Mould makers, furniture shops and prop builders keep asking us for big prints, and filament is too slow and too dear at that size. I'd like us to build an enclosed large-format 3D printer that runs on ordinary plastic pellets, up to 5 mm across. It sells as a kit, about 40 a year. Two people should be able to put it up with hand tools, with no piece over 40 kg to lift in.

It has to print parts of 1500 x 900 x 900 mm weighing up to 80 kg, at 1.5 kg of PLA an hour or better, overnight with nobody there. Customers want PLA, PETG and ABS, so think of melt up to 280 °C and a bed that reaches 100 °C within half an hour. It must fit a space of 2.4 x 1.7 m under a 2.6 m ceiling, weigh no more than 450 kg empty, and roll across a workshop floor. Power is one 230 V, 32 A single-phase socket. The customer's pellet dryer stands beside it and blows through a hose of 20 mm bore. A chiller line is there if you need it: 8 mm tube, 2 bar. People want to watch the print, but nobody may reach moving parts while they run, and hot parts belong behind closed doors. I want an emergency stop at the front and another at the end where prints come out.

Parts and our hours together should stay under 14,000 euros a kit. We're a small sheet-metal and machining shop. There's no money for moulds at this volume, and our zinc bath takes nothing longer than 1.5 m.

# The design

**What a 1500 mm, 80 kg print asks for**

I take 1700 x 1000 mm of head travel. That leaves 100 mm beyond the longest print at each end and 50 mm at each side. The rated height is 1000 mm. The heavy load is vertical and slow: about 76 kg of bed plus 80 kg of print, or 156 x 9.81 = 1530 N. The fast load is light: a head of about 8 kg on a beam that weighs little more.

**The bed sinks and the head stays level**

A bed that slides under the head needs twice the print's length. That is 3.0 m lengthwise or 1.8 m crosswise, and the space is 2.4 x 1.7 m. A gantry that climbs would fit, but its 1.8 m guides would hang from the corners. If the bed sinks instead, the guides lie on the frame's upper beams and are tied to them every 445 mm. The price is a lift for 156 kg.

**A frame that travels in pieces**

A welded frame would need machining after welding, and two people couldn't carry it. I use slotted 6063 profile: 60 x 60 posts and beams, with 20 x 80 for the hood. Sixteen laser-cut steel plates, 3 mm thick with 168 mm legs, join the corners. Nearly all their M5 screws go into tapped strips in the slots. Most strips that fit our 1.5 m zinc bath are zinc-plated steel. The longer ones are stainless, aluminium or blackened.

Middle posts support the long beams at half their length, which splits the front into two openings of 902 mm. Long prints therefore leave at the ends, where the posts stand 1174 mm apart.

**Four lifts that also level the bed**

Each corner has a size 15 profile rail and a 16 x 5 ball screw, driven 2.5 : 1 by its own motor. At half its 0.55 N·m, a motor lifts 0.275 x 2.5 x 2π / 0.005 x 0.85 = 734 N, so four lift 2900 N. A sliding screw of the same lead, at an efficiency of about 0.4, would give about 1380 N, less than the load. Ball screws run back under load, so the motors have spring brakes. Separate motors let a probe on the head level the bed.

**A hot plate on a cool frame**

The plate's two faces, 1.76 m² each, lose roughly 2.8 kW at 100 °C (10 W/m²K, 80 K). A 2.4 kW heater would never get there. Four 1200 W pads do, and they set the power budget: 4800 W for the bed, 1100 W for the head and 700 W for the supplies make 6600 W, or 28.7 A.

The plate is 6.35 mm cast aluminium and weighs 30 kg. At 10 mm it would weigh 48 kg, over the lifting limit. It rests on 5 mm laminate strips. One screw sits in a round hole, and the other eleven sit in slots that point at it, so the plate can grow.

**Rollers on rods for the gantry**

Profile rails on all three gantry slides would be stiffer, but the cost limit decides against them. Each slide is an aluminium section with two hardened 6 mm rods, and a carriage with four grooved rollers, two of them on eccentrics. Belts drive them at 80 mm a turn. Each X side has its own motor and home sensor, which squares the gantry. Rails stay where the weight is, on the lift.

**A small screw, fed from the floor**

Twelve hours at 1.5 kg/h is 18 kg of pellets, more than twice the head's own mass. The head therefore carries only a small hopper with a level sensor, and the dryer refills it through the hose.

The screw is 20 mm in diameter with a 20 mm lead. Its feed channel is 5.2 mm deep, so a 5 mm pellet fits, and it falls to 1.5 mm. The shallow end drags ½ x π x 18.5 x 17.6 x 1.5 x 0.91 = 700 mm³ a turn. At 45 rpm that is 525 mm³/s, and about 500 after back flow. Gears of 12.2 : 1 turn half of the motor's 1.9 N·m into 11 N·m.

If the nozzle blocks, I allow for 320 bar. On a 20 mm bore that is 10 kN, so the screw pushes up against an angular contact bearing good for 12.9 kN. The chiller cools an aluminium block at the throat, with mica between it and the barrel, so that pellets don't soften before the screw takes them. A thermostat on the block cuts the heat at 50 °C if the water fails.

**Seeing in without reaching in**

The doors and the hood's long sides are polycarbonate panes in aluminium frames. Roof, floor and rear wall are aluminium sheet. Ten doors have coded switches that cut the motors' supply but leave the heat on, which was meant to let a print survive a short look inside. The two emergency stops, on the right front post and at the right end, cut both.

**How it is made**

At 40 a year nearly all our own pieces come from saw, laser, press brake, mill or lathe, with a few printed pieces. Flat cladding needs only a laser and powder coat. Screw and barrel are nitrided steel, because pellets and fillers wear them. Gears are hobbed. Rails, ball screws, motors, belts, bearings, hinges, heaters, drag chains, castors and switchgear are bought.

**Order of assembly**

1. Bolt up the frame, raise it one end at a time for its castors, and square it.
2. Fit the rails, lift drives and floor.
3. Bring the bed's frame in tilted through an end, then the plate.
4. Fit the X slides, the beam and the head, each built aside.
5. Add the hood, cladding, cabinet and screen.
6. Hang the doors, lay the lines, and test earthing, stops and interlocks.

**Check against the brief**

- Print size: met, with 1700 x 1000 x 1000 mm.
- 80 kg print: met on lift force for a print near the middle, 2900 N against 1530 N. A compact one right in a corner can put about 740 N on one screw, a little over the 734 N at half torque. The motor's other half has to cover that, to be tested. I expect the bed's middle to sag about 0.6 mm under 100 kg, to be tested.
- 1.5 kg/h: 500 mm³/s of molten PLA, at about 1.1 g/cm³, is 2.0 kg/h by calculation; to be tested.
- 280 °C melt: the heaters are rated to 700 °C; to be tested with PLA, PETG and ABS.
- Overnight running: the level sensor has the hopper refilled, and cut-outs guard the heaters and the cooling water; to be tested.
- Bed at 100 °C in 30 minutes: about 11 minutes before losses (40 kJ/K x 80 K / 4.8 kW), and about 17 with a loss that grows to 2.8 kW; to be tested.
- Space: met with the doors shut. It is 2174 mm long over the handles, 1527 deep from the front handles to the main switch, and 2352 high. The front doors swing 891 mm out and the end doors 581, so customers must still be asked for free floor there.
- Mass: estimated at 350 to 390 kg, within 450; to be weighed.
- Rolling: the four castors are rated at 250 kg each; to be tested loaded.
- Socket: met, 28.7 A, or about 29 A with the supplies' own losses.
- Pellets, hose and chiller: hose and tubes fit. Whether the dryer's air valve can plug into the cabinet's 24 V socket, which calls for pellets, has to be settled before release; feeding is to be tested.
- Lifting: met. The plate with its pads is the heaviest piece, at 33 kg.
- Two people with hand tools: to be tested on the first kit.
- Watching the print: met, through the panes.
- Guarding: moving parts are behind interlocked doors, to be validated. Keeping hot parts behind closed doors is missed. Bed and nozzle stay hot after a door opens, which is the price of saving the print. Burnt hands are too high a price, so all ten doors need locks that must be shut before the heat comes on and that release only when both are cool enough to touch, and that ends the short look inside during a print. Still to be worked out are a place for the lock at each door, a proof that bed and nozzle are cool which doesn't hang on the controller alone, and room for its relay, since both rails in the cabinet are full. The model below still lacks these locks, and no kit may be sold until they are in.
- Emergency stops: met at the front and the right end. The left end has none, so prints should leave at the right.
- No moulds: met, as none of our own pieces is moulded. But the slides' section needs an extrusion die of its own, which is tooling too. That stays open until the die is priced and agreed, or a stock section replaces it.
- 1.5 m zinc bath: met. The longest zinc-plated strip is 1385 mm.
- Cost: not costed, so the 14,000 euros aren't shown to be kept. Parts and our hours must be added up first. Rod slides, bought profile, flat cladding and a plate sold ready-milled serve it.

Three weak spots are of my own making, and not yet solved. The beam sags about 0.23 mm under the head, which the probe has to map out. The short chain bends the 24 mm hose at a radius of about 53 mm, only 2.2 diameters, so the hose is a wearing part. Its life has to be proved at that radius, or the chain needs a wider bend. The head's loops of line pass the front pane by only 8 mm, and need a stay that keeps them off it at full speed.

design.py (build123d, millimetres) builds the pieces and their assembly, and ends with product, the parts list, where each made piece names the folder of its shop programs. Its other words: bodies: what moves as one, the first standing still; joins: how the copies of a body hold; joints: a tree, each at 0 in the pose drawn; stops: copies that meet at the end of a range; loops: pins that close a linkage; couples: gears, screws, belts and cables; cables: drawn only; order: each copy with the way it comes from, and how far; show: about six seconds of the product at work; beside: lies by the product; yearly: how many are made in a year; spec: the ratings, loads, sizes and flows of such a product; drives: what moves each axis; tools: tool points with their payload. Part 1 of 7:

FILE: design.py
"""Large-format pellet 3D printer: an enclosed gantry with a screw extruder over a heated bed that sinks."""

import math
from collections import namedtuple

from build123d import *


# Stock sheet and plate
THIN, PANEL, SKIN, PLATE, SLAB, THICK = 0.91, 1.52, 3.04, 4.76, 6.35, 9.53

# Screws: pitch and clearance hole; head diameter, head height and key of ISO 4762, ISO 7380 and ISO 10642
PITCH = {3: 0.5, 4: 0.7, 5: 0.8, 6: 1, 8: 1.25, 10: 1.5, 12: 1.75}
CLEAR = {3: 3.4, 4: 4.5, 5: 5.5, 6: 6.6, 8: 9}
HEADS = {
    "Cap": {3: (5.5, 3, 2.5), 4: (7, 4, 3), 5: (8.5, 5, 4), 6: (10, 6, 5), 8: (13, 8, 6)},
    "Button": {3: (5.7, 1.65, 2), 4: (7.6, 2.2, 2.5), 5: (9.5, 2.75, 3), 6: (10.5, 3.3, 4), 8: (14, 4.4, 5)},
    "Countersunk": {4: (8.96, 2.48, 2.5), 5: (11.2, 3.1, 3), 8: (17.92, 4.96, 5)},
    "Set": {4: (4, 0, 2), 6: (6, 0, 3)},
}
# Screws in what turns or travels are set with medium thread locker, the water plug with thread sealant
NORMS = {"Cap": "ISO4762", "Button": "ISO7380", "Countersunk": "ISO10642", "Set": "ISO4026"}
PRESS, BEARING_PRESS, SLIP = 0.02, 0.01, 0.02  # interference of wheels, ground to 0.005, and of bearing rings, which shoulders hold; play of a slip fit
RUBBER_PRESS = 0.4  # of rubber that is pushed into a hole
LEAD_IN = 0.4  # at the mouths of seats and the ends of shafts
RIVET_HOLE = 4.2
LENGTHS = (6, 8, 10, 12, 16, 20, 25, 30, 35, 40)

# T-slot profiles: slot B8 on a grid of 30 and slot B6 on a grid of 20; nut: width, thickness, bevel and rib
Series = namedtuple("Series", "grid slot mouth lip wide knee floor core tap web nut")
B8 = Series(30, 8, 8.2, 2.2, 16.5, 5.2, 9, 6.8, 8, 2.2, (16, 4.2, 1.8, 1.6))
B6 = Series(20, 6, 6.2, 1.5, 11, 3.2, 5.5, 4.2, 5, 1.7, (10, 3.1, 1, 1.3))

UP, DOWN, RIGHT, LEFT, BACK, FRONT = Vector(0, 0, 1), Vector(0, 0, -1), Vector(1, 0, 0), Vector(-1, 0, 0), Vector(0, 1, 0), Vector(0, -1, 0)
BOTH = (-1, 1)
CORNERS = [(sx, sy) for sx in BOTH for sy in BOTH]
LOW = (Align.CENTER, Align.CENTER, Align.MIN)
CUT = Mode.SUBTRACT


def square(pitch, x=0, y=0):
    return [(x + sx * pitch / 2, y + sy * pitch / 2) for sx, sy in CORNERS]


def span(size, middle=0):
    return middle - size / 2, middle + size / 2


def either_side(*distances):
    return [s * distance for distance in distances for s in BOTH]


def cells(count, series):
    return [(k - (count - 1) / 2) * series.grid for k in range(count)]


# Frame: 60 x 60 posts and beams, 30 x 60 middle posts
HEIGHT = 2350
FRAME_X, FRAME_Y = 992, 647  # the profiles' outer faces
BASE_Z, TOP_Z = 90, 1744  # underside of the base, top of the upper beams
GRID, POST = B8.grid, 2 * B8.grid
OUTER_SLOT, INNER_SLOT = GRID / 2, POST - GRID / 2  # from a profile's outer face
INNER_X, INNER_Y = FRAME_X - POST, FRAME_Y - POST
FLOOR_Z, LINTEL_Z = BASE_Z + POST, TOP_Z - POST
TWO_CORES = [(x, 0) for x in cells(2, B8)]
CROSS_HOLES = square(GRID, 0, GRID)  # through the upper beams and the front apron, over the middle posts
HOOD_SINK = 6  # counterbores of the hood's butt joints
GUSSET_LEG, GUSSET_WIDE, GUSSET_LAP = 168, 62, 8
GUSSET_POST_HOLES, GUSSET_BEAM_HOLES = [(OUTER_SLOT, v) for v in (OUTER_SLOT, INNER_SLOT, 5 * GRID)], square(GRID, 4.5 * GRID, GRID)
GUSSET_HOLES = GUSSET_POST_HOLES + GUSSET_BEAM_HOLES
REAR_GUSSET_HOLES = GUSSET_POST_HOLES[::2] + GUSSET_BEAM_HOLES[::3]  # at the top of the rear wall, which braces the frame
CASTOR_HIGH, CASTOR_WHEEL, CASTOR_STEM = BASE_Z - THICK, 50, 12
CASTOR_TRAIL, CASTOR_PAD = 28, -10  # wheel and pad, from the stem
FOOT_SCREWS = square(GRID)[::3]

# Hood: 20 x 80 posts and rails, 20 x 40 roof bars
HOOD_GRID, HOOD_WIDE = B6.grid, 4 * B6.grid
ROOF_Z = 2348
EAVES_Z = ROOF_Z - HOOD_GRID
HOOD_X, HOOD_Y = FRAME_X - HOOD_WIDE, FRAME_Y - HOOD_WIDE  # the rails' inner edges
OUTER_CORES, BAR_CORES = [(x, 0) for x in cells(4, B6)[::3]], [(x, 0) for x in cells(2, B6)]
HOOD_TAB, HOOD_TAB_HOLES = 62, [(30, -20), (30, -40)]  # the upper end plates reach up to the hood posts
SHELF_Z = 1896  # top of the bar that the long cable chain lies on

# Cladding
SEAM = 1
SKIN_X = FRAME_X + SKIN
CLAD_HIGH = TOP_Z + GUSSET_LAP
FASCIA_X, FASCIA_Y = FRAME_X - GUSSET_LEG - SEAM, FRAME_Y - GUSSET_LEG - SEAM
FASCIA_SCREWS, END_FASCIA_SCREW, APRON_SLOT = (48, 490, 810), 380, 12  # from the middle; the front apron's sit in slots
TOP_FASCIA_HOLES = [(s * x, v) for v, xs in ((OUTER_SLOT, FASCIA_SCREWS[::2]), (INNER_SLOT, FASCIA_SCREWS)) for x in xs for s in BOTH]
BASE_FASCIA_HOLES = [(k * FASCIA_SCREWS[2], INNER_SLOT) for k in (-1, 0, 1)]
END_FASCIA_HOLES = [(s * END_FASCIA_SCREW, INNER_SLOT) for s in BOTH]
MIDDLE_COVER, MIDDLE_COVER_HOLES = 70, [(-OUTER_SLOT, 400), (OUTER_SLOT, 1430)]
FLOOR_HOLES = [(300, -INNER_Y - OUTER_SLOT), (300, INNER_Y + OUTER_SLOT)] + [(INNER_X + OUTER_SLOT, y) for y in cells(2, B8)]
ROOF_SCREWS, EAVES_SCREWS = (40, 940), (-800, 40, 800)
ROOF_HOLES = [(x, s * (FRAME_Y - 30)) for x in ROOF_SCREWS for s in BOTH] + [(FRAME_X - 30, 60)]  # the panels' inner edges lie on the cross bars
PANE, HOOD_PANE, PANE_PLAY = 3, 4, 2  # the panes have wider holes, to grow in when warm
HOOD_WINDOW_X, HOOD_WINDOW_Z, REAR_WALL_Z = 979, (1780, 2331), 1900
HOOD_SIDE_HOLES = [(x, ROOF_Z - HOOD_GRID / 2) for x in EAVES_SCREWS] + [(s * (FRAME_X - HOOD_GRID / 2), 1767) for s in BOTH]
APRON_Z = (TOP_Z - GUSSET_WIDE, TOP_Z - GRID)  # front and rear: the hood's sides reach down between the corner plates, and are screwed to the upper beams
APRON_HOLES = (TOP_FASCIA_HOLES, [(k * FASCIA_SCREWS[1], OUTER_SLOT) for k in (-1, 0, 1)])
SERVICE_X, SERVICE_Z = -800, 1968  # the corner of the rear hood frame where the lines leave
PELLET_PORT, CABLE_PORT, WATER_PORTS = (-840, 1932), (-895, 1932), [(-945, 1916), (-945, 1946)]

# Doors: u runs from the hinge pin to the free edge
DOOR_Z, DOOR_HIGH, DOOR_GAP = 916, 1524, 3
FRONT_DOOR, END_DOOR = 891, 581  # from the pin to the free edge
BORDER, FRONT_HINGE_BORDER, END_HINGE_BORDER, DOOR_BAR, WINDOW_RADIUS = 37, 32, 40, 32, 20
STEP_WIDE, STEP_RISE, LEFT_STEP, RIGHT_STEP = 54, 34, 522, 469  # the widened foot of the hinge side
STILE, STILE_WALL, STILE_LONG, STILE_PASS, LOCK_STILE = 19.05, 3.175, 1508, 11, 17
STILE_BAR, STILE_TAP, HOOD_STILE_Z = 12.7, 10, (1752, 2322)  # solid bars take the screws of the hinges
HINGE, HINGE_LEAF, HINGE_SINK, HINGE_LEVELS = 50, 6, 0.6, (-617, 0, 617)
HINGE_SCREWS = [DOOR_Z + level + v for level in HINGE_LEVELS for v in cells(2, B8)]
REAR_HOLES = [(FASCIA_SCREWS[0], z) for z in (BASE_Z + INNER_SLOT, TOP_Z - INNER_SLOT)] + [(FRAME_X - INNER_SLOT, HINGE_SCREWS[k]) for k in (0, 3, 5)]
PILE_WIDE, PILE_PRESS = 6.7, 1  # the draught strips that the panes shut on
HANDLE_HOLES, HANDLE_HIGH, STILE_SCREWS = (-230, 230), 92, (-700, 700)
MAGNET, MAGNET_V, SWITCH_V = (10, 7.9), 744, 722  # an end door has a magnet at its top and its actuator at its foot, a front door its actuator in the middle
ACTUATOR, SWITCH_THREAD, SWITCH_SINK, SWITCH_BACK = 18, 12, 0.5, 33  # the actuator's magnet bears on the strike, round the switch's sunken face
HINGE_STOP, HINGE_LUG = 95, (14, 18)  # beside an emergency stop the hinges have a lug that ends the swing
HOOD_PIN_Y, HOOD_DOOR, HOOD_DOOR_Z, HOOD_DOOR_WINDOW = 564.5, 563, (1748, 2349), (1763, 2308)
HOOD_HINGE, HOOD_HINGE_LEAF, HOOD_HINGE_HOLE, HOOD_HINGE_LEVELS = 40, 5, 12.5, (1843, 2252)
HOOD_HANDLE_Z, HOOD_HANDLE_HOLES, HOOD_HANDLE_U = 2038, (-130, 130), HOOD_DOOR - 8
HOOD_RIVETS = [(HOOD_HANDLE_U, 1760)]
HOOD_SWITCH = (HOOD_DOOR - 14, 2314)

# Emergency stops
STOP_BOX, STOP_Z, STOP_BASE, STOP_LID, STOP_TALL, STOP_TRAVEL = 60, 1005, 22, 48, 82, 5
RESET_HOLE, RESET_AT = 12, (-10, 12)  # in the underside of the end box, beside the screen, from where the whole chamber is seen
STOP_SCREW_Z, STOP_LEAD_Z, STOP_LEAD_HOLE = STOP_Z + 18, STOP_Z - 15, 8  # its lead goes through the post

# Console: behind the right rear post, over the end stop; its screen faces whoever looks in through the end doors
SCREEN, SCREEN_CUT, SCREEN_DEEP = (190, 122), (178, 110), 30
CONSOLE, CONSOLE_WALL, CONSOLE_FLANGE, CONSOLE_X = (216, 134, 46), 3, 5, FRAME_X - 87
CONSOLE_SCREWS, CONSOLE_LEAD, CONSOLE_SLEEVE = (HINGE_SCREWS[5] - 196, HINGE_SCREWS[5]), (-96, 52), (8, 10)

# The finished print on the bed
JOB_HIGH, JOB_BEAD = 890, 4
JOB_CRESTS = [
    (-640, -400), (-510, -470), (-250, -440), (-40, -470), (170, -480), (360, -390), (560, -480),
    (720, -450), (760, -330), (640, -190), (360, -130), (60, -210), (-250, -160), (-570, -230),
]

# Bed: three beams between two arms, a cast plate, four heater pads, five print sheets
BED_Z = 287  # underside of its frame, 5 above the foot of the travel
Z_RANGE = (-5, 1229)  # the sheets touch the cold nozzle at 1225; the last 4 are for levelling and stopping; 1000 is the rated build height
Z_TRAVEL = Z_RANGE[1] - Z_RANGE[0]
BED_LONG, BED_WIDE, BED_X = 1730, 1020, 20
ARM_X, ARM_Y = 799, 628  # the arms' inner faces and their ends; their outer faces stay 1 clear of the nut brackets
LEDGE_X, ARM_SLOT, ARM_FLOAT = 830, ARM_X + INNER_SLOT, 2  # the right arm's screws are drawn to 1 N m only, and slide in the ledges' slots
KEEL = 4 * GRID  # the middle beam is 30 x 120, arms and outer beams 60 x 60
BED_BEAMS = (-470, 0, 470)
BED_SCREWS = (-780, -260, 260, 780)
BED_GROWTH, BED_SINK = 0.003, 3  # a mm from the fixed screw: the hot plate slides under the others, which are drawn to 0.5 N m only
BED_FIXED = (BED_SCREWS[2], 0)
EYE_BOLTS = [(BED_X + 520 * sx, 490 * sy) for sx, sy in CORNERS]  # M8, to lift the plate in
PLATE_Z = BED_Z + POST + 5
FOIL, PRINT_SHEET, SHEETS, SHEET_GRIP = 1, 0.61, 5, 22  # the sheets stand out over the front edge, to be lifted by
BED_TOP = PLATE_Z + SLAB + FOIL + PRINT_SHEET
HEATER_PAD = (810, 420, 1.5)
BED_CABLE, BED_LOOP = 12, 122  # 9 cores of 1.5 mm2; it hangs in a loop of that radius
BED_GLANDS = {"Sensor gland": (-146, 305), "Bed gland": (-116, 305)}  # in the cabinet's back, one for each hanging cable
BED_BOX, BED_BOX_X, BOX_GLANDS, BOX_GLAND = (100, 40, 46), -150, (-30, 2, 28), (22, 20)  # on the rear beam: the pads' leads, sensor cable, mains cable

# Lift: at each corner a rail 15 with square block 15, and a 16 x 5 screw with ball nut 16 in an FK 12 support
LIFT_X, LIFT_Y, LIFT_LEAD = 882, FRAME_Y - INNER_SLOT, 5
RAIL_LONG, RAIL_HIGH, RAIL_PITCH, RAIL_SINK = 1360, 15, 60, 5.3
RAIL_HOLES = [20 + k * RAIL_PITCH for k in range(23)]
RAIL_SCREWS = [RAIL_HOLES[k] for k in (0, 3, 6, 9, 13, 16, 19, 22)]
BLOCK_LONG, BLOCK_HIGH, BLOCK_HOLES, BLOCK_Z = 61.4, 28, 26, 64  # BLOCK_Z: over the nut's flange
NUT_Z = BED_Z - 20
RAIL_Z = NUT_Z + BLOCK_Z + (sum(Z_RANGE) - RAIL_LONG) / 2
RAIL_BUFFER, RAIL_BUFFER_SEAT = (25, 11), 7  # on the rail's end screws; the block meets them 0.2 before the ends of its travel
LIMIT_SENSOR, LIMIT_SEAT, LIMIT_AHEAD = (30, 12, 20), 12, 2  # they open as the block's end reaches their nose's axis, 2 before the ends of its travel
NOSE_D, NOSE_REACH, NOSE_Z, NOSE_GAP = 6, 12.5, 14, 1  # the sensing face
NUT_D, NUT_LONG, NUT_HOLES = 28, 40, square(38 * math.sqrt(0.5))
BRACKET_HALF, BRACKET_SEAT, BRACKET_WEB, LEDGE_SINK = INNER_X - BLOCK_HIGH - LIFT_X, 45, 12, 7
BRIDGE_LONG, BRIDGE_HIGH, BRIDGE_DECK, BRIDGE_BORE = 70, 22.5, 7, 24
BELT_ROOM, PINION_ROOM, KEY_HOLE = 42, (62, 18), 7.5  # under the bridge; a key reaches the motor's screws through it
BRIDGE_SCREWS, BRIDGE_SINK = [(-28, 0), (28, 0)], (10, 1.5)
SUPPORT_Z = FLOOR_Z + SLAB + BRIDGE_HIGH
SUPPORT_HOLES = square(44 * math.sqrt(0.5))
SHOULDER_Z = SUPPORT_Z + 29
STEADY_HIGH, STEADY_BEARING, SCREW_PASS = 17, 26, 18
LIFT_THREAD = LINTEL_Z - STEADY_HIGH + 1 - SHOULDER_Z
LIFT_TEETH, LIFT_CENTRES, LIFT_PULLEY_Z = (20, 50), 84.5, FLOOR_Z + 7.5  # 2 mm belt, 240 long
PINION_HUB, PINION_SCREW_Z = (16, -5.5), -2.4  # the motor's pulley stands on its hub

# Motors: NEMA 23
NEMA, NEMA_HOLES, NEMA_PILOT, NEMA_FLANGE, NEMA_SHAFT, END_CAP = 56.4, square(47.14), 38.1, 5, 21, 8
LIFT_MOTOR, AXIS_MOTOR, AXIS_DRIVER, SCREW_MOTOR = 90, 88, 32, 76  # lengths; the driver is the last part of an axis motor
MOTOR_SHAFT, SHAFT_FLAT = 6.35, 0.5  # of the lift and screw motors; the depth of a flat for a set screw

# Belt slides: x runs along a slide, y across it, z up from its base. Two carry the gantry, the third is its beam.
SLIDE_WIDE, SLIDE_HIGH, SLIDE_SLOT_Z = 40, 37, 15
ROD, ROD_Y, ROD_Z, ROD_PRESS = 6, 17, 32, 0.03  # the profile's lips are rolled onto the rods
ROLLER_X, ROLLER_Y, ROLLER_WIDE = 29, 27.5, 8
THROW, SPIGOT, SPIGOT_LONG, ECCENTRIC_FLATS = 0.5, 10, 10, 13  # two rollers of a carriage stand on eccentrics
SLIDE_PORTS = [(-12, 5), (12, 5)]
HOUSING_LONG, HOUSING_HIGH, HOUSING_ROUND, PULLEY_ROOM = 44, 48, 3, 40
FLUTE, FLUTE_YS = 0.7, either_side(8.5, 11.5)  # V-grooves along the housings' tops
PORT_SEAT, PORT_SINK = 34, 9  # the housings' screws: grip and counterbore
DRIVE_SHAFT, DRIVE_BEARING, DRIVE_FLANGE = 8, 16, (18, 1.1)  # flanged bearings F688
TAKE_UP, TAKE_UP_Y, TAKE_UP_SINK = 6, 15, (7.5, 4.5)  # two screws draw the idler's axle along its slots
PULLEY_X, PULLEY_Z, PULLEY_TEETH, BELT_PITCH, BELT_WIDE = -22, 29, 16, 5, 15  # HTD 5M
BELT_BACK_Z = 42.9
BELL_BODY, BELL_HIGH, BELL_WALL, BELL_HOLES, BELL_BORE = 42, 50, 6, 22, 13
CARRIAGE_LONG, CARRIAGE_WIDE, CARRIAGE_TOP = 80, 74, 53.5
CARRIAGE_HOLES = [(32 * sx, 12 * sy) for sx, sy in CORNERS]
CARRIAGE_SIDE_HOLES = [(0, -27), (0, 27)]
COUPLING_Z, COUPLING_SCREWS = 11.5, [(0, 5.5), (0, 24.5)]
CLAMP_HOLES, CLAMP_SINK = [(0, -11), (0, 11)], (6.5, 5.4)
CLAMP_TEETH, TOOTH_GAP, TOOTH_HIGH = 6, 3.2, 2.2  # at each end of the belt
LOCK_Z, LOCK_GROOVE = BELT_BACK_Z + SPIGOT_LONG / 2, (9, 4.15)  # a set screw in its groove locks each eccentric
DRIVER_SLOT = 2  # in the eccentric's top, which a screwdriver reaches through the saddle
BUFFER, BUFFERS = 10, [(-15, 43.5), (15, 43.5)]
SKIRT_WALL, SKIRT_PLAY, SKIRT_Z, FELT = 1.5, 0.25, (26.5, 53), 2  # the skirt covers the rollers, and holds an oiled felt at each end
HEAD_WIPER = 4  # the head's carriage, beside the hot barrel, has wipers of PTFE and no skirt
SKIRT_SCREWS, SKIRT_TAP = [(-21.5, 48.5), (21.5, 48.5)], 5.5
X_TRAVEL, Y_TRAVEL = 1700, 1000
X_SLIDE, Y_SLIDE = [travel + CARRIAGE_LONG + 2 * BUFFER for travel in (X_TRAVEL, Y_TRAVEL)]
X_START, X_SLIDE_Y = -927, INNER_Y + SLIDE_WIDE / 2
TIE_PLATES = [-750 + 445 * k for k in range(4)]
TIE_SLIDE_HOLES = [(x, SLIDE_SLOT_Z) for x in cells(2, B8)]
TIE_BEAM_HOLES = [(-GRID / 2, -OUTER_SLOT), (GRID / 2, -OUTER_SLOT), (0, -INNER_SLOT)]

X_NOW, HEAD_Y = 305, -75  # from the X home; from the middle
CARRIAGE_X = X_START + BUFFER + CARRIAGE_LONG / 2 + X_NOW
BEAM_BACK = -43  # the beam's base, from the middle of the X carriages
SADDLE_Z = TOP_Z + CARRIAGE_TOP
DECK_Z = SADDLE_Z + PLATE
BEAM_Z = DECK_Z + SLIDE_WIDE / 2
SADDLE_X, SADDLE_Y = (-88, 40), (547, 644)
SADDLE_HOLES = [(x, X_SLIDE_Y + y) for x, y in CARRIAGE_HOLES[1:] + CARRIAGE_SIDE_HOLES[1:]]
SADDLE_BEAM_HOLES = square(BELL_HOLES, BEAM_BACK + PULLEY_Z, Y_SLIDE / 2 - PULLEY_X)[::3]
SADDLE_FOOT_HOLES, END_ANGLE_HOLE = [(-68, 606), (-68, 632)], (-631, 29)
SADDLE_LEAD, SADDLE_LEAD_HOLE = (BEAM_BACK - 2, 561), 4.8  # the home sensors' leads pass here, clear of the X motors

# Cable chains, 32 x 37 inside, and what carries them; x from the middle of the X carriages
CHAIN_HIGH, CHAIN_WIDE, CHAIN_ROOM, CHAIN_PITCH, CHAIN_END = 38, 44, (32, 37), 44, 60
CHAIN_EYE, CHAIN_PIN, CHAIN_KNEE, CHAIN_PLAY, CROSS_BAR = 35, 13, 48, 0.2, 16  # CHAIN_KNEE: the angle that a link can bend by
CHAIN_RING, CHAIN_RELIEF = 17, 0.6  # the sunken ring round each pin
CHAIN_PAD, CHAIN_PAD_SPAN, CHAIN_INSERT = 1, (36, 48), 4.5
CHAIN_HOLES, CHAIN_PAD_HOLES = [(x, 0) for x in span(20, 20 - CHAIN_END)], [(sum(CHAIN_PAD_SPAN) / 2, y) for y in span(20)]
X_LINKS, Y_LINKS, RESTING_LINKS, X_BEND, Y_BEND = 24, 16, 14, 65, 57
X_CHAIN_Y, SHELF_SLOT_Y = FRAME_Y - 23, FRAME_Y - 1.5 * HOOD_GRID
X_CHAIN_PIN, Y_CHAIN_PIN = -20, -37  # the last pins, from the middle of the carriages
TRAY_X, TRAY_WIDE, TRAY_END, TRAY_SCREW_Y = -69, 51, 559, 554
TOWER_X, TOWER_Y, TOWER_DEEP, TOWER_SIDE, TOWER_WAIST, TOWER_DECK = BEAM_BACK - 3, 512, 42, 60, 580, 43
TOWER_TOP = SHELF_Z + 2 * X_BEND + CHAIN_HIGH + CHAIN_PAD + SKIN
TOWER_ROWS, TOWER_ARM_HOLES = [[(y, 56 + 46 * k) for y in span(45, 548)] for k in range(5)], [(597.5, 204), (594, 252)]
TOWER_TIES = [TOWER_ROWS[2], TOWER_ROWS[4], (TOWER_ROWS[4][1], TOWER_ARM_HOLES[0])]  # the pairs of holes that have a cable tie
HOSE_WINDOW, HOSE_WINDOW_AT = (30, 56), (-39, 105)  # the hose leaves through the tower's side, not behind it
SENSOR_X, SENSOR_Y, SENSOR_HIGH, SENSOR_SEAT = (-14, -34), 554, 20, 9  # home sensors: of X at the front, of Y at the rear
SENSOR_DROP, SENSOR_GAP = 7, 2  # the Y sensor hangs lower, so that its flag passes under the X carriage
SQUARING_X, SQUARING_Y = HOOD_GRID - FRAME_X, FRAME_Y - 2.5 * HOOD_GRID  # a sensor on the hood post sees the tower's foot, and homes the rear X motor
X_HOME = SQUARING_X + NOSE_Z - TOWER_X + TOWER_DEEP  # where both X carriages stand as their sensors switch, 7 before the buffers
X_FLAG_WIDE, X_FLAG_SET = 24, 8  # the front flag is set in its slot until the gantry homes square
X_FLAG = X_HOME + SENSOR_X[0] - X_FLAG_WIDE / 2

# Pellet head: z from the nozzle's tip, x away from the beam
NOZZLE_Z = 1585
BODY = 48  # the cooling block and the feed housing are square
SPINE_X = -BODY / 2 - THICK
NOZZLE_X = CARRIAGE_X + BEAM_BACK + CARRIAGE_TOP + SKIN - SPINE_X
NOZZLE_BORE, CAP_Z, BARREL_Z, FLANGE_Z, BREAK_Z, COOLER_Z, FEED_Z, CASE_Z, LID_Z = 3, 10, 27, 269.5, 277.5, 279, 308, 352, 384
SCREW_D, SCREW_LEAD, SCREW_TURNS, FLIGHT, FEED_DEPTH, METER_DEPTH = 20, 20, 15, 2.4, 5.2, 1.5  # compression 3.5 : 1
CLOG_BAR, THRUST_WIDE, SCREW_WASHER = 320, 9, 1.2  # the most that the screw makes against a shut nozzle: 10 kN, which bearing, lid and screws carry
FLIGHTS_Z, FLIGHTS_D, SCREW_TOP, SCREW_TAP = 39, SCREW_D - 0.1, LID_Z + THRUST_WIDE - 0.2, 10
BARREL_D, BARREL_FLAT, BARREL_TURN = 32, 15.7, 225  # the flats and the leads look into a rear corner of the guard
FLANGE_HOLES, LOBE, FLANGE_WAIST, FLANGE_NOSE = square(36), 12, 19, 9
PILOT, PILOT_Z, FLANGE_BLANK, FLANGE_ROOT = 25, 282, 64, 1.5  # barrel and flange are one piece, so the barrel can't turn
NOZZLE_THREAD, NOZZLE_TOP, NOZZLE_FLATS, NOZZLE_HEX_Z, MELT_BORE = 10, 25, 14, 5, 5
CAP_THREAD, CAP_TOP, CAP_FLATS, INLET_THREAD, FINE = 26, 38.5, 27, 24, 1.5  # the cap's nose seals on a shoulder in the barrel
RELIEF, RELIEF_DROP = 2.65, 2.3  # a thread's run-out groove: its width, and how far it lies under the diameter
NOTCH_ROUND, RECESS_D = 0.5, CAP_THREAD + 0.4  # inside corners of the nitrided pieces; the run-out in the barrel
THROAT_D, BARREL_TAP, BARREL_STUD, NECK_Z = SCREW_D + 0.5, 3.8, 3, 255  # NECK_Z: the earth screw
HEATER_D, HEATER_LONG, HEATER_ZS, PROBE_ZS = 39, 56, (48, 118, 188), (43, 181)  # two zones: the lowest band, and the upper two together
JACKET_D, JACKET_SLIT, JACKET_Z = 47, 16, 31
COIL_SEAT, COIL_D, COIL_LONG, COLLAR_Z = 22, 28, 10.5, 21  # the third zone: the nozzle's heater, on the barrel's cap
SOCK_D, SOCK_Z, LEAD_SLIT, LEAD_REACH = 38, (4, BARREL_Z - 0.5), 8, 23  # the heater's leads rise through slits in the sock and the blower holder
THERMOSTAT_Z, THERMOSTAT_STUD, THERMOSTAT_HEAD = 292, 6, (10, 7)  # between the water elbows
LEAD_NOTCH, TRIM, TRIM_LAP = ((-22, -2), NECK_Z - 6), 1, 1.8  # the leads enter the guard over a padded edge
WATER_Z, WATER_Y, WATER_END, WATER_BORE, ELBOW_TURNS = 294.5, 16, -19.5, 5, (-22, -25)
G_THREAD, G_PITCH, G_DEEP = 9.73, 0.907, 8.5  # G1/8
CHUTE, CHUTE_SLOPE, CHUTE_DEEP, CHUTE_ROUNDS = 30, 20, 26, (6, 14)  # from the hopper's knee down to the screw
FEED_PILOT, FEED_PILOT_LONG = 26, 2  # centres the feed housing on the cooling block
FEED_SCREWS, FEED_SINK, FEED_TAP = [(5 * sx, 19 * sy) for sx, sy in CORNERS], (7.5, 11), 8.2  # they carry the melt's thrust from one to the other
SPINE_HOLES, SPINE_SINK = [(0, 303), (-14, 325), (14, 325)], (8, 4.5)
CARRIER_HOLES = [(0, 180), (-14, 343), (14, 343)]
GUARD_HOLES, GUARD_Z, GUARD_FACET = (50, 64), (42, FLANGE_Z - 0.5), 10.5
GUARD_SCREW_Z, GUARD_TAP = (FLANGE_Z + BREAK_Z) / 2, 6
CASE_X, CASE_Y, CASE_FLOOR, CASE_FOOT, CASE_HOLES = 29, (-83, 44), 8, 11, square(26)
LID_THICK, LID_BOSS, LID_BOSS_Y, LID_ROOM = 7, (42, 17), (-43, 21), (24, 13.5)
LID_HOLES, LID_TAP = [(0, 32), (-24, -40), (24, -40), (0, -75)], 11
DOWEL, DOWEL_LONG, DOWEL_OVER, DOWELS = 5, 12, 0.008, [(16, 27), (-15, -64)]  # m6; they line up the bearing seats of case and lid
PLUG, PLUG_Z = (30, 8, 7), CASE_Z - SCREW_MOTOR + 14  # at the foot of the screw motor
SEAL_SEAT, SCREW_BEARING, THRUST_BEARING, COUNTER_BEARING, PINION_BEARING = 23, 24, 30, 16, 22  # outside diameters
PINION_PASS = 17  # the motor's pinion enters the case here
SPACER_D, SPACER_FOOT = 14.2, (17.4, 1.4)  # between the screw's wheel and its lower bearing
COUNTER_SEAT, WHEEL_SEAT, WHEEL_HUB = 8, 12, 15
KEY, KEY_LONG, KEY_X, KEY_Z, KEYWAY_X = 4, 12, 3.5, 377.3, 7.8
MODULE, PINION, FIRST_WHEEL, SECOND_WHEEL, SHIFT, BACKLASH = 0.8, 15, 50, 55, 0.3, 0.05  # 12.2 : 1
COUNTER_Y = -MODULE * (PINION + SECOND_WHEEL) / 2
SCREW_MOTOR_Y = COUNTER_Y - MODULE * (PINION + FIRST_WHEEL) / 2
GEAR_ROOMS = [(48, 0), (43, COUNTER_Y), (22, SCREW_MOTOR_Y)]
BREATHER, BREATHER_AT = 2.5, (COUNTER_Y, LID_Z - 4)  # over the grease
FIRST_STAGE, SECOND_STAGE = (362, 370), (371, 383)
HOPPER_HALF, HOPPER_TOP, HOPPER_FRONT = 22, 395, [(32, FEED_Z), (32, 318), (69, 352), (69, 395)]
HOPPER_HOLES, COVER_HOLES, COVER_TAPS, INLET_X = [(-14, 348), (14, 348)], [(32, 311.5), (69, 391.5)], (9.5, 6), 49
HOPPER_BACK, HOPPER_ROOF, HOPPER_ROOM = CASE_X + 0.5, 13, 36
INLET_BORE, INLET_BODY, HOSE_TAIL = 17, 31.75, 20.8
VENT, VENT_ZS, VENT_TURNS = 2.5, (26, 31, 36, 41), range(0, 360, 45)  # 157 mm2 for 5 l/s of air
LEVEL_AT, LEVEL_THREAD, LEVEL_HEAD = (44, 366), 12, 5  # the pellet level sensor
BLOWER_LEAN, BLOWER_ROOTS, BLOWER_EARS = 33, (27, 27, 38, 27), [(-11, 58), (41, 15)]
BLOWER_DEEP, BLOWER_WALL, BLOWER_EAR, BLOWER_CATCHES, PROBE_EAR = 28, 1.5, 13, [(-16.5, 14), (14, 63.5)], 9
HOLDER_HOLES = [(SPINE_X + THICK / 2, y) for y in (-12, 12)]
PROBE_X, PROBE_Y, PROBE_Z = 52, -57, 34  # its face stands 4 over the nozzle, half its range, and is set in its slots
FORK_Z = DECK_Z + PANEL + 2 * Y_BEND + CHAIN_HIGH + CHAIN_PAD - NOZZLE_Z  # its underside
FLAG_Z = SADDLE_Z - SENSOR_DROP - SENSOR_HIGH - SENSOR_GAP - NOZZLE_Z  # the top of its blade
FLAG_HOLE, FLAG_REACH = (32, FLAG_Z - 14.5), 82  # the blade is kept short of the rear X slide
WING_Y, WING_Z, WING_TIE = -105, 277, (-97, 285)  # the carrier's front wing, and its hole for a cable tie
HEAD_BOX, HEAD_BOX_AT, HEAD_BOX_SCREWS, HEAD_BOX_SEAT = (58, 50, 36), (-68, 343), [(-22, -18), (22, 18)], 4.5  # behind the wing
HEAD_GLAND_X, HEAD_GLANDS, LEAD_RING = 10, ((16, 18), (20, 16)), 3.6  # diameter and reach: the cable's stands up through the fork, the leads' looks down

# Control cabinet on the rear wall: y up, z away from the wall
CABINET, CABINET_Z, CABINET_SKIRT = (600, 700, 122), 950, 20
CABINET_HOLES = [(x, y) for x in cells(2, B8) for y in (-325, 325)]
CABLE_HOLE, CABLE_HOLES = 40, [(x, 305) for x in either_side(56)]
CABINET_WALL, CABINET_RIM, CABINET_SEAM, COVER_GAP = 117.5, 14, 0.2, 4  # the latch draws the door's gasket onto the walls
GASKET, LATCH_AT, LATCH_CUT, LATCH_REACH = (7, 4.4), (268, 60), 20, 27
PIANO_PIN, PIANO_LONG, PIANO_LEAF, PIANO_WIDE, PIANO_KNUCKLE, PIANO_SWING = (-CABINET[0] / 2 - 3, 98.5), 600, 1.2, 20, (5.6, 40), 164
PIANO_RIVETS = [[(y, PIANO_PIN[1] + 12 * side) for y in (-270 + 10 * side, 10 * side, 270 + 10 * side)] for side in BOTH]  # in the wall, in the door
GEAR_PLATE, GEAR_PLATE_Y, GEAR_PLATE_Z = (560, 570), -15, 8
GEAR_PLATE_HOLES = [(sx * 265, GEAR_PLATE_Y + sy * 270) for sx, sy in CORNERS]
PLATE_STANDOFF, BOARD_STANDOFF = 7.1, 4.2
Rail = namedtuple("Rail", "name at long holes")
LOWER_RAIL, UPPER_RAIL = Rail("DIN rail", (-24, -195), 486, [(-200, 0), (200, 0)]), Rail("Short DIN rail", (-120, 152), 151, [(-50, 0), (50, 0)])
DIN_HIGH, UPPER_GEAR = 7.5, ("Bed breaker", "Motor contactor", "Second motor contactor")
RAIL_GEAR = {  # width, height, depth and the terminals in a row
    "Terminal row": (64, 50, 42, 10), "Residual breaker": (36, 85, 68, 2), "Bed breaker": (72, 85, 68, 4),
    **dict.fromkeys(["Head breaker", "Supply breaker"], (18, 85, 68, 1)), **dict.fromkeys(["Contactor", "Second contactor"], (45, 85, 92, 5)),
    **dict.fromkeys(["Motor contactor", "Second motor contactor"], (36, 85, 68, 3)),
    "Safety relay": (45, 90, 88, 8), "Temperature limiter": (23, 90, 88, 3),
    "Bed relay": (60, 90, 88, 5), "Heater relays": (54, 90, 70, 4), "Control supply": (70, 90, 58, 4),
}
DUCT, DUCT_WALL, DUCT_SLOT, DUCT_PITCH = 37.5, 1.5, 6, 12.5
DUCT_YS, DUCT_LONG, RISER_X = (-281, -109, 66, 238), 475, 240  # four ducts across, which end at an upright one
DUCT_END = RISER_X - DUCT / 2
SUPPLY, SUPPLY_AT, SUPPLY_HOLES, SUPPLY_LEDGE = (225, 124, 41), (-140, -20), [(-75, -25), (75, 25)], 20
SUPPLY_POLES = [(SUPPLY[0] / 2 - 8, 20 * k) for k in range(-2, 3)]  # live, neutral, earth, minus, plus
BOARD_THICK, BOARD_ROUND, BOARD_HOLE, BOARD_LIFT, TERMINAL_PITCH = 2, 3, 3.2, 10, 5.08
Board = namedtuple("Board", "size at holes sockets")
CONTROLLER = Board((180, 110), (120, -20), [(84 * sx, 49 * sy) for sx, sy in CORNERS], {
    "Link": (0, 46), "Limits": (40, 47), "Head": (84, 16), "Bed sensor": (84, -26), "USB": (22, 0),
    **{name: (x, -48) for name, x in (("24 V", -68), ("Screen", -51), ("Safety", -30), ("Heaters", -8), ("Bed", 22), ("Fan", 46), ("Air valve", 60))},
})
MOTOR_BOARD = Board((110, 100), (120, 160), [(50 * sx, 45 * sy) for sx, sy in CORNERS], {
    **{f"Z{k + 1}": (22 * k - 33, 42) for k in range(4)},
    "X1": (-43, 13), "X2": (-22, 13), "Y": (2, 13), "Screw": (43, 13), "36 V": (-47, -22), "Motor link": (0, -42),
})
RIBBON_PAIRS, RIBBON_PITCH = 13, 2.54  # the ribbon cable between the boards
BOARDS = {"Controller board": CONTROLLER, "Motor board": MOTOR_BOARD}
ISOLATOR_AT = (0, -40)
FILTER_CUT, FILTERS_AT, FAN_DEEP = 92, [(190, -50), (-190, 230)], 45
USB_AT, USB_CUT, USB_DEEP = (-40, 230), (24, 24), 30
VALVE_AT, VALVE_CUT, VALVE_DEEP = (180, 34), (24, 24), 22  # in the floor: the socket for the pellet store's air valve
CORD, MAINS_PLUG, MAINS_PLUG_X = 18, 68, 520  # diameters; the plug lies on the floor behind the machine
MAINS_X, HARNESS_X = -250, 220  # glands in the floor and in the roof
GLAND_Z, ISOLATOR_COLLAR, ISOLATOR_HOLES = 60, 62, square(58)[::3]
GLAND_THREAD, PELLET_THREAD, WATER_THREAD, BULKHEAD_THREAD, PELLET_ELBOW = 32, 26, 14, 12, 19

# Tapped strips in the profiles' slots: slot, thread, and the holes along the strip
STRIP_BARS, STRIP_END = {B8: (12.7, PLATE), B6: (7.94, 3)}, 10  # as thick as the slots take; their lips give way before the threads do
GUSSET_SCREWS = [u for u, _ in GUSSET_BEAM_HOLES[::2]]
NUT_STRIPS = {
    "Post nut strip": (B8, 5, [z for _, v in GUSSET_POST_HOLES for z in (BASE_Z + v, TOP_Z - v)] + [STOP_SCREW_Z]),
    "Beam nut strip": (B8, 5, [0, *either_side(CROSS_HOLES[0][0], *FASCIA_SCREWS, *[FRAME_X - u for u in GUSSET_SCREWS])]),
    "End nut strip": (B8, 5, either_side(END_FASCIA_SCREW, *[FRAME_Y - u for u in GUSSET_SCREWS])),
    "Hinge nut strip": (B8, 5, HINGE_SCREWS + [STOP_SCREW_Z, CONSOLE_SCREWS[0]]),
    "Tie nut strip": (B8, 5, [X_FLAG, *either_side(CROSS_HOLES[0][0])] + [x + u for x in TIE_PLATES for u, _ in TIE_BEAM_HOLES]),
    "Lift nut strip": (B8, 5, either_side(FLOOR_HOLES[0][0], *[LIFT_X + x for x, _ in BRIDGE_SCREWS])),
    "Rail nut strip": (B8, 4, RAIL_SCREWS),
    "Bed nut strip": (B8, 5, BED_SCREWS),
    "Arm nut strip": (B8, 5, either_side(*span(GRID, LIFT_Y))),
    "Cabinet nut strip": (B8, 5, [y for _, y in CABINET_HOLES[:2]]),
    "Slide nut strip": (B6, 5, [x + u for x in TIE_PLATES for u, _ in TIE_SLIDE_HOLES]),
    "Hood nut strip": (B6, 5, [level + v for level in HOOD_HINGE_LEVELS for v in cells(2, B6)]),
    "Roof nut strip": (B6, 5, either_side(*ROOF_SCREWS)),
    "Eaves nut strip": (B6, 5, EAVES_SCREWS),
}

# Cables and hoses
HOSE, LINE, LEAD, WIRE = 24, 8, 4, 1.5  # diameters: pellet hose; water tubes of PA12, to 100 C, and chain cables; leads; sensor wires
BRAID, EARTH_BRAID = "black glass fibre", "green glass fibre"  # leads at the barrel
LIVE, NEUTRAL, EARTH, PLUS, MINUS, SIGNAL = [colour + " plastic" for colour in ("brown", "light blue", "green", "red", "dark blue", "grey")]
LUG, LUG_END = 0.8, (16, 0, 2.8)  # ring terminals: their thickness, and where the wire leaves
SHELL_EARTH, COVER_EARTH, BED_EARTH, FRAME_EARTH = (-195, 30), (-200, -20), (0, 400), CABINET_Z + 220
LANE = 8.8  # from one cable to the next
# Across and up in the chains, 60% full: the heater cable, of chain grade for 7.5 diameters, lies where both bend it least, and the hose parts it from the water
HOSE_LANE, WATER_LANES, CABLE_LANES, Y_MOTOR_LANE = (2.5, -3.7), [(6, 12), (14.2, 11.7)], [(-14, v) for v in (-4.1, 3.3, 11.7)], (-4, 12.5)
HOSE_COLOUR, HOSE_RIB, HOSE_PITCH, FORK_BEND = "#d9d6cc plastic", 2, 7, 45  # a thin polyurethane skin on a spiral, which keeps it round in tight bends
LOOP_REACH = FRAME_Y - Y_TRAVEL / 2 - LINE / 2 - 8  # the head's loops are kept short, 8 clear of the front pane
BUNDLE_X, BUNDLE_Z, WRAP_PITCH = 5, 162, 10  # the leads that hang beside the barrel's guard
LOOP_TIES = [((-30, 3 - LOOP_REACH, 362), (1, 0, -0.4)), ((37, -72, 319), (0, 1, -0.4))]  # place and direction
WALL_Y, GAP_X = FRAME_Y - 8, INNER_X - 7  # along the rear wall; between a post and its lift
LIFT_LOOP = 56  # width of the turn that a lift motor's lead takes under the floor
HARNESS, SCREEN_LANE = list(zip((LINE - 2, LINE, LINE, LINE - 2), square(LINE + 0.4))), 10  # the chains' cables in their glands, and the screen's lead beside them
BARB_PASS = 2  # where a gland snaps behind two sheets, the first has a wider hole
GLANDS = {  # size, the wall that it snaps into, and the diameter and place of each cable that its insert grips
    "Cable gland": (GLAND_THREAD, PANEL, [(CORD, (0, 0))]),
    "Harness gland": (GLAND_THREAD, PANEL, [*HARNESS, (LEAD, (0, SCREEN_LANE))]),
    "Hood gland": (GLAND_THREAD, HOOD_PANE + PANEL, HARNESS),
    "Bed gland": (20, 2 * PANEL, [(BED_CABLE, (0, 0))]),
    "Sensor gland": (12, 2 * PANEL, [(LINE - 2, (0, 0))]),
}


# ---------------------------------------------------------------- Places and features


def at(origin, z=UP, x=None):
    """A place: its origin, and where its z and x point."""
    return Location(Plane(origin, x_dir=x if x is not None else BACK if abs(z.X) > 0.9 else RIGHT, z_dir=z))


def spot(place, x=0, y=0, z=0):
    return (place * Pos(x, y, z)).position


def way(place, direction=UP):
    return spot(place, *direction) - place.position


def plain(vector):
    return [round(v, 5) + 0.0 for v in vector]


def block(xs, ys, zs, mode=Mode.ADD):
    with Locations((sum(xs) / 2, sum(ys) / 2, sum(zs) / 2)):
        Box(abs(xs[1] - xs[0]), abs(ys[1] - ys[0]), abs(zs[1] - zs[0]), mode=mode)


def rounds(d, z0, z1, points=((0, 0),), plane=Plane.XY, mode=Mode.ADD):
    """Cylinders from z0 to z1 over a plane."""
    with Locations(*[Location(plane) * Pos(u, v, min(z0, z1)) for u, v in points]):
        Cylinder(d / 2, abs(z1 - z0), align=LOW, mode=mode)


def bores(d, z0, z1, points=((0, 0),), plane=Plane.XY):
    rounds(d, z0, z1, points, plane, CUT)


def seat(d, mouth, floor, points=((0, 0),), plane=Plane.XY):
    """A bore with a lead-in at its mouth."""
    cutter = turned((0, mouth), (d + 2 * LEAD_IN, mouth), (d, mouth + math.copysign(LEAD_IN, floor - mouth)), (d, floor), (0, floor))
    with Locations(*[Location(plane) * Pos(u, v) for u, v in points]):
        add(cutter, mode=CUT)


def countersinks(thread, top, points, flip=False):
    with Locations(*[Location((u, v, top), (180 * flip, 0, 0)) for u, v in points]):
        CounterSinkHole(CLEAR[thread] / 2, HEADS["Countersunk"][thread][0] / 2, counter_sink_angle=90)


def outline(points, plane=Plane.XY):
    """A sketch through corners (u, v) or (u, v, radius)."""
    corners = [tuple(p[:2]) for p in points]
    turning = sum(a[0] * b[1] - a[1] * b[0] for a, b in zip(corners, corners[1:] + corners[:1]))
    with BuildSketch(plane) as sketch:
        Polygon(*(corners if turning > 0 else corners[::-1]), align=None)
        for radius in sorted({p[2] for p in points if len(p) > 2}):
            round_ones = [p[:2] for p in points if len(p) > 2 and p[2] == radius]
            fillet([v for v in sketch.vertices() if any(math.dist((v.X, v.Y), p) < 1e-5 for p in round_ones)], radius)
    return sketch.sketch


def folded(points, t, plane=Plane.XY):
    """The section of a bent sheet that lies to the left of a line through the points; the inner radius is the thickness."""
    line = [Vector(*p) for p in points]
    runs = [(b - a).normalized() for a, b in zip(line, line[1:])]
    near, far = [], []
    for k, p in enumerate(line):
        before, after = runs[max(k - 1, 0)], runs[min(k, len(runs) - 1)]
        q = p + UP.cross(before + after) * (t / (1 + before.dot(after)))
        turn = before.cross(after).Z
        near.append((p.X, p.Y, 2 * t if turn > 0 else t) if abs(turn) > 1e-6 else (p.X, p.Y))
        far.append((q.X, q.Y, t if turn > 0 else 2 * t) if abs(turn) > 1e-6 else (q.X, q.Y))
    return outline(near + far[::-1], plane)


def oblong(us, vs, *radius):
    return [(us[0], vs[0], *radius), (us[1], vs[0], *radius), (us[1], vs[1], *radius), (us[0], vs[1], *radius)]


def slots(d, travel, points, plane=Plane.XY):
    """A sketch of slots along u."""
    with BuildSketch(plane) as sketch, Locations(*points):
        SlotCenterToCenter(travel, d)
    return sketch.sketch


def hexagon(flats, z0, z1):
    radius = flats / math.sqrt(3)
    extrude(outline([(radius * math.cos(k * math.pi / 3), radius * math.sin(k * math.pi / 3)) for k in range(6)], Plane.XY.offset(z0)), z1 - z0)


def flat(corners, t, *holes, windows=()):
    """A flat piece: its outline, holes as (diameter, points), and windows."""
    with BuildPart() as sheet:
        extrude(outline(corners), t)
        for window in windows:
            extrude(outline(window), t, mode=CUT)
        for d, points in holes:
            bores(d, 0, t, points)
    return sheet.part


def turned(*points):
    """A round piece about z from its half section: corners (diameter, z) or (diameter, z, radius)."""
    with BuildPart() as piece:
        revolve(outline([(d / 2, *more) for d, *more in points], Plane.XZ), Axis.Z)
    return piece.part


def ring(bore, outside, high):
    return turned((bore, 0), (outside, 0), (outside, high), (bore, high))


def plain_shaft(d, z0, z1):
    """The half section of a plain shaft with a lead-in at each end."""
    return [(0, z0), (d - 2 * LEAD_IN, z0), (d, z0 + LEAD_IN), (d, z1 - LEAD_IN), (d - 2 * LEAD_IN, z1), (0, z1)]


def slot_corners(series):
    """A T-slot as (across, depth under the face)."""
    s = series
    half = [(s.mouth / 2, -1), (s.mouth / 2, s.lip), (s.wide / 2, s.lip), (s.wide / 2, s.knee), (s.wide / 2 - s.floor + s.knee, s.floor)]
    return half + [(-a, d) for a, d in half[::-1]]

def profile_section(nx, ny, series):
    """A slotted profile of nx by ny cells, with a core hole in each cell and hollows between them."""
    s, w, h = series, nx * series.grid / 2, ny * series.grid / 2
    neck, room, knee = s.grid / 2 - s.wide / 2 - s.web, s.floor, s.knee + 0.45 * s.web
    arm = [(room, h - knee - room + neck), (neck, h - knee), (neck, h - s.web), (-neck, h - s.web), (-neck, h - knee), (-room, h - knee - room + neck)]
    with BuildSketch() as section:
        RectangleRounded(2 * w, 2 * h, s.lip)
        for side in BOTH:
            add([outline([(x + a, side * (h - d)) for a, d in slot_corners(s)]) for x in cells(nx, s)], mode=CUT)
            add([outline([(side * (w - d), y + a) for a, d in slot_corners(s)]) for y in cells(ny, s)], mode=CUT)
        hollow = arm + [(-a, -b) for a, b in arm]
        add([outline([(x + a, b) for a, b in hollow]) for x in cells(nx - 1, s)], mode=CUT)
        if ny > 1:
            add(outline([(b, a) for a, b in hollow]), mode=CUT)
        with GridLocations(s.grid, s.grid, nx, ny):
            Circle(s.core / 2, mode=CUT)
    return section.sketch


def profile(nx, ny, series, length, tapped=((), ()), cross=(), access=()):
    """A length of profile along z. tapped: the cores that are tapped at its start and at its end. cross: (place on a face, counterbore depth) for joint screws. access: holes for their key."""
    with BuildPart() as bar:
        extrude(profile_section(nx, ny, series), length)
        for cores, z0, z1 in zip(tapped, (0, length), (3 * series.tap, length - 3 * series.tap)):
            if cores:
                bores(series.tap, z0, z1, cores)
        for place, depth in cross:
            with Locations(place):
                CounterBoreHole(CLEAR[series.tap] / 2, HEADS["Cap"][series.tap][0] / 2 + 0.5, depth)
        for place in access:
            with Locations(place):
                Hole(series.core / 2)
    return bar.part


# ---------------------------------------------------------------- Fasteners


def make_screw(kind, d, length):
    head, high, key = HEADS[kind][d]
    top = high if kind in ("Cap", "Button") else 0
    shape = {
        "Cap": [(d, 0), (head, 0), (head, 0.9 * high), (0.9 * head, high)],
        "Button": [(d, 0), (head, 0), (head, 0.2 * high), (0.8 * head, 0.62 * high), (0.5 * head, high)],
        "Countersunk": [(d, -high), (head, 0)],
        "Set": [(d, 0)],
    }[kind]
    with BuildPart() as screw:
        add(turned((0, -length), (d, -length), *shape, (0, top)))
        with BuildSketch(Plane.XY.offset(top)):
            RegularPolygon(key / 2, 6, major_radius=False)
        extrude(amount=-0.45 * d, mode=CUT)
    return screw.part


def make_nut_m5():
    with BuildPart() as nut:
        with BuildSketch():
            RegularPolygon(4, 6, major_radius=False)
            Circle(2.5, mode=CUT)
        extrude(amount=4.7)
    return nut.part


def slot_nut(series, length, holes, thread=5):
    wide, thick, bevel, rib = series.nut
    half = [(wide / 2 - bevel, -thick), (wide / 2, bevel - thick), (wide / 2, 0), (series.slot / 2 - 0.1, 0), (series.slot / 2 - 0.1, rib)]
    with BuildPart() as nut:
        extrude(outline(half + [(-y, z) for y, z in half[::-1]], Plane.YZ), length / 2, both=True)
        bores(thread, -thick, rib, [(x, 0) for x in holes])
    return nut.part


def make_slot_nut_8():
    return slot_nut(B8, B8.slot - 0.2, [0])


def make_earthing_slot_nut():
    # Its teeth, which sink into the slot's lips, are left off
    return make_slot_nut_8()


def make_slot_nut_6():
    return slot_nut(B6, B6.slot - 0.2, [0])


def make_double_slot_nut_8():
    return slot_nut(B8, B8.grid + 14, cells(2, B8))


def make_double_slot_nut_6():
    return slot_nut(B6, B6.grid + 12, cells(2, B6))


# ---------------------------------------------------------------- Frame and hood


def make_corner_post():
    return profile(2, 2, B8, TOP_Z - BASE_Z, (square(GRID), ()))


def make_stop_post():
    with BuildPart() as post:
        add(make_corner_post())
        bores(STOP_LEAD_HOLE, -GRID, GRID, [(GRID - OUTER_SLOT, STOP_LEAD_Z - BASE_Z)], Plane.XZ)
    return post.part


def middle_post_holes():
    return [at((OUTER_SLOT, -GRID, INNER_X + z), FRONT) for z in cells(2, B8)]


def make_base_beam():
    return profile(2, 2, B8, 2 * INNER_X, access=middle_post_holes() + [at((GRID, y, INNER_X), RIGHT) for y in cells(2, B8)])


def make_top_beam():
    return profile(2, 2, B8, 2 * INNER_X, access=middle_post_holes() + [at((GRID, v - GRID, INNER_X + x), RIGHT) for x, v in CROSS_HOLES])


def make_end_beam():
    return profile(2, 2, B8, 2 * INNER_Y)


def make_middle_post():
    return profile(2, 1, B8, LINTEL_Z - FLOOR_Z, (TWO_CORES, TWO_CORES))


def make_floor_bearer():
    return profile(2, 1, B8, 2 * INNER_Y, (TWO_CORES, TWO_CORES))


def gusset_legs():
    return [(GUSSET_LEG, GUSSET_WIDE, 2), (GUSSET_WIDE, GUSSET_WIDE, 2), (GUSSET_WIDE, GUSSET_LEG, 2), (0, GUSSET_LEG, 2)]


def gusset(holes):
    return flat([(0, -GUSSET_LAP, 2), (GUSSET_LEG, -GUSSET_LAP, 2), *gusset_legs()], SKIN, (CLEAR[5], holes))


def make_corner_plate():
    return gusset(GUSSET_HOLES)


def make_rear_corner_plate():
    return gusset(REAR_GUSSET_HOLES)


def make_hood_corner_plate():
    tab = [(0, -HOOD_TAB, 2), (HOOD_WIDE, -HOOD_TAB, 2), (HOOD_WIDE, -2, 2), (GUSSET_LEG, -2, 2)]
    return flat(tab + gusset_legs(), SKIN, (CLEAR[5], GUSSET_HOLES + HOOD_TAB_HOLES))


def make_nut_strip(name):
    series, d, holes = NUT_STRIPS[name]
    wide, thick = STRIP_BARS[series]
    sleeve = [(STOP_LEAD_HOLE, [(STOP_LEAD_Z, 0)])] if name == "Post nut strip" else []
    return flat(oblong((min(holes) - STRIP_END, max(holes) + STRIP_END), span(wide)), thick, (d, [(x, 0) for x in holes]), *sleeve)


def make_foot_plate():
    with BuildPart() as plate:
        extrude(outline(oblong(span(POST - 1), span(POST - 1), 3)), THICK)
        bores(CASTOR_STEM, 0, THICK)
        countersinks(8, 0, FOOT_SCREWS, flip=True)
    return plate.part


def make_castor():
    """Levelling castor: it stands on its pad, with the wheel just clear of the floor."""
    # Swivel, wheel and pad are one solid
    axle, pad, (sill, lintel) = [(CASTOR_TRAIL, CASTOR_WHEEL / 2 + 2)], [(CASTOR_PAD, 0)], (47, 60)
    cheek = [(0, 14), (CASTOR_TRAIL + 14, 14, 10), (CASTOR_TRAIL + 20, 46, 16), (CASTOR_TRAIL + 8, 70, 10), (0, 70)]
    with BuildPart() as castor:
        with Locations(*pad):
            add(turned((0, 0), (50, 0), (50, 7, 2), (14, 8), (14, 10), (62, 10, 2), (62, 38), (48, sill), (0, sill)))
        add(turned((0, 30), (52, 30), (52, 71, 2), (44, 71), (44, 74), (56, 74, 2), (56, CASTOR_HIGH), (0, CASTOR_HIGH)))
        extrude(outline(cheek, Plane.XZ), 19, both=True)
        bores(CASTOR_WHEEL + 4, -13.5, 13.5, axle, Plane.XZ)
        with Locations(Location(Plane.XZ) * Pos(*axle[0])):
            add(turned((0, -12.5), (CASTOR_WHEEL, -12.5, 3), (CASTOR_WHEEL, 12.5, 3), (0, 12.5)))
        rounds(11, -21, 21, axle, Plane.XZ)
        block((-POST, 6), span(POST), (sill, lintel), CUT)
        rounds(12, sill, lintel, pad)  # the pad's spindle and its thumb wheel
        rounds(36, sill + 2, lintel - 2, pad)
        with Locations((CASTOR_PAD, 0, sill + 2)), PolarLocations(18, 12):
            Cylinder(2.5, lintel - sill - 4, align=LOW)
        rounds(CASTOR_STEM, CASTOR_HIGH, CASTOR_HIGH + 15)
    return castor.part


def make_hood_post():
    return profile(4, 1, B6, EAVES_Z - TOP_Z, ((), OUTER_CORES))


def make_rear_hood_post():
    """Drilled for the chain shelf, and counterbored from both sides so that it serves at either end."""
    z = SHELF_Z - HOOD_GRID / 2 - TOP_Z
    cross = [(at((x, s * HOOD_GRID / 2, z), BACK * s), HOOD_SINK) for x in cells(4, B6)[2:] for s in BOTH]
    return profile(4, 1, B6, EAVES_Z - TOP_Z, ((), OUTER_CORES), cross)
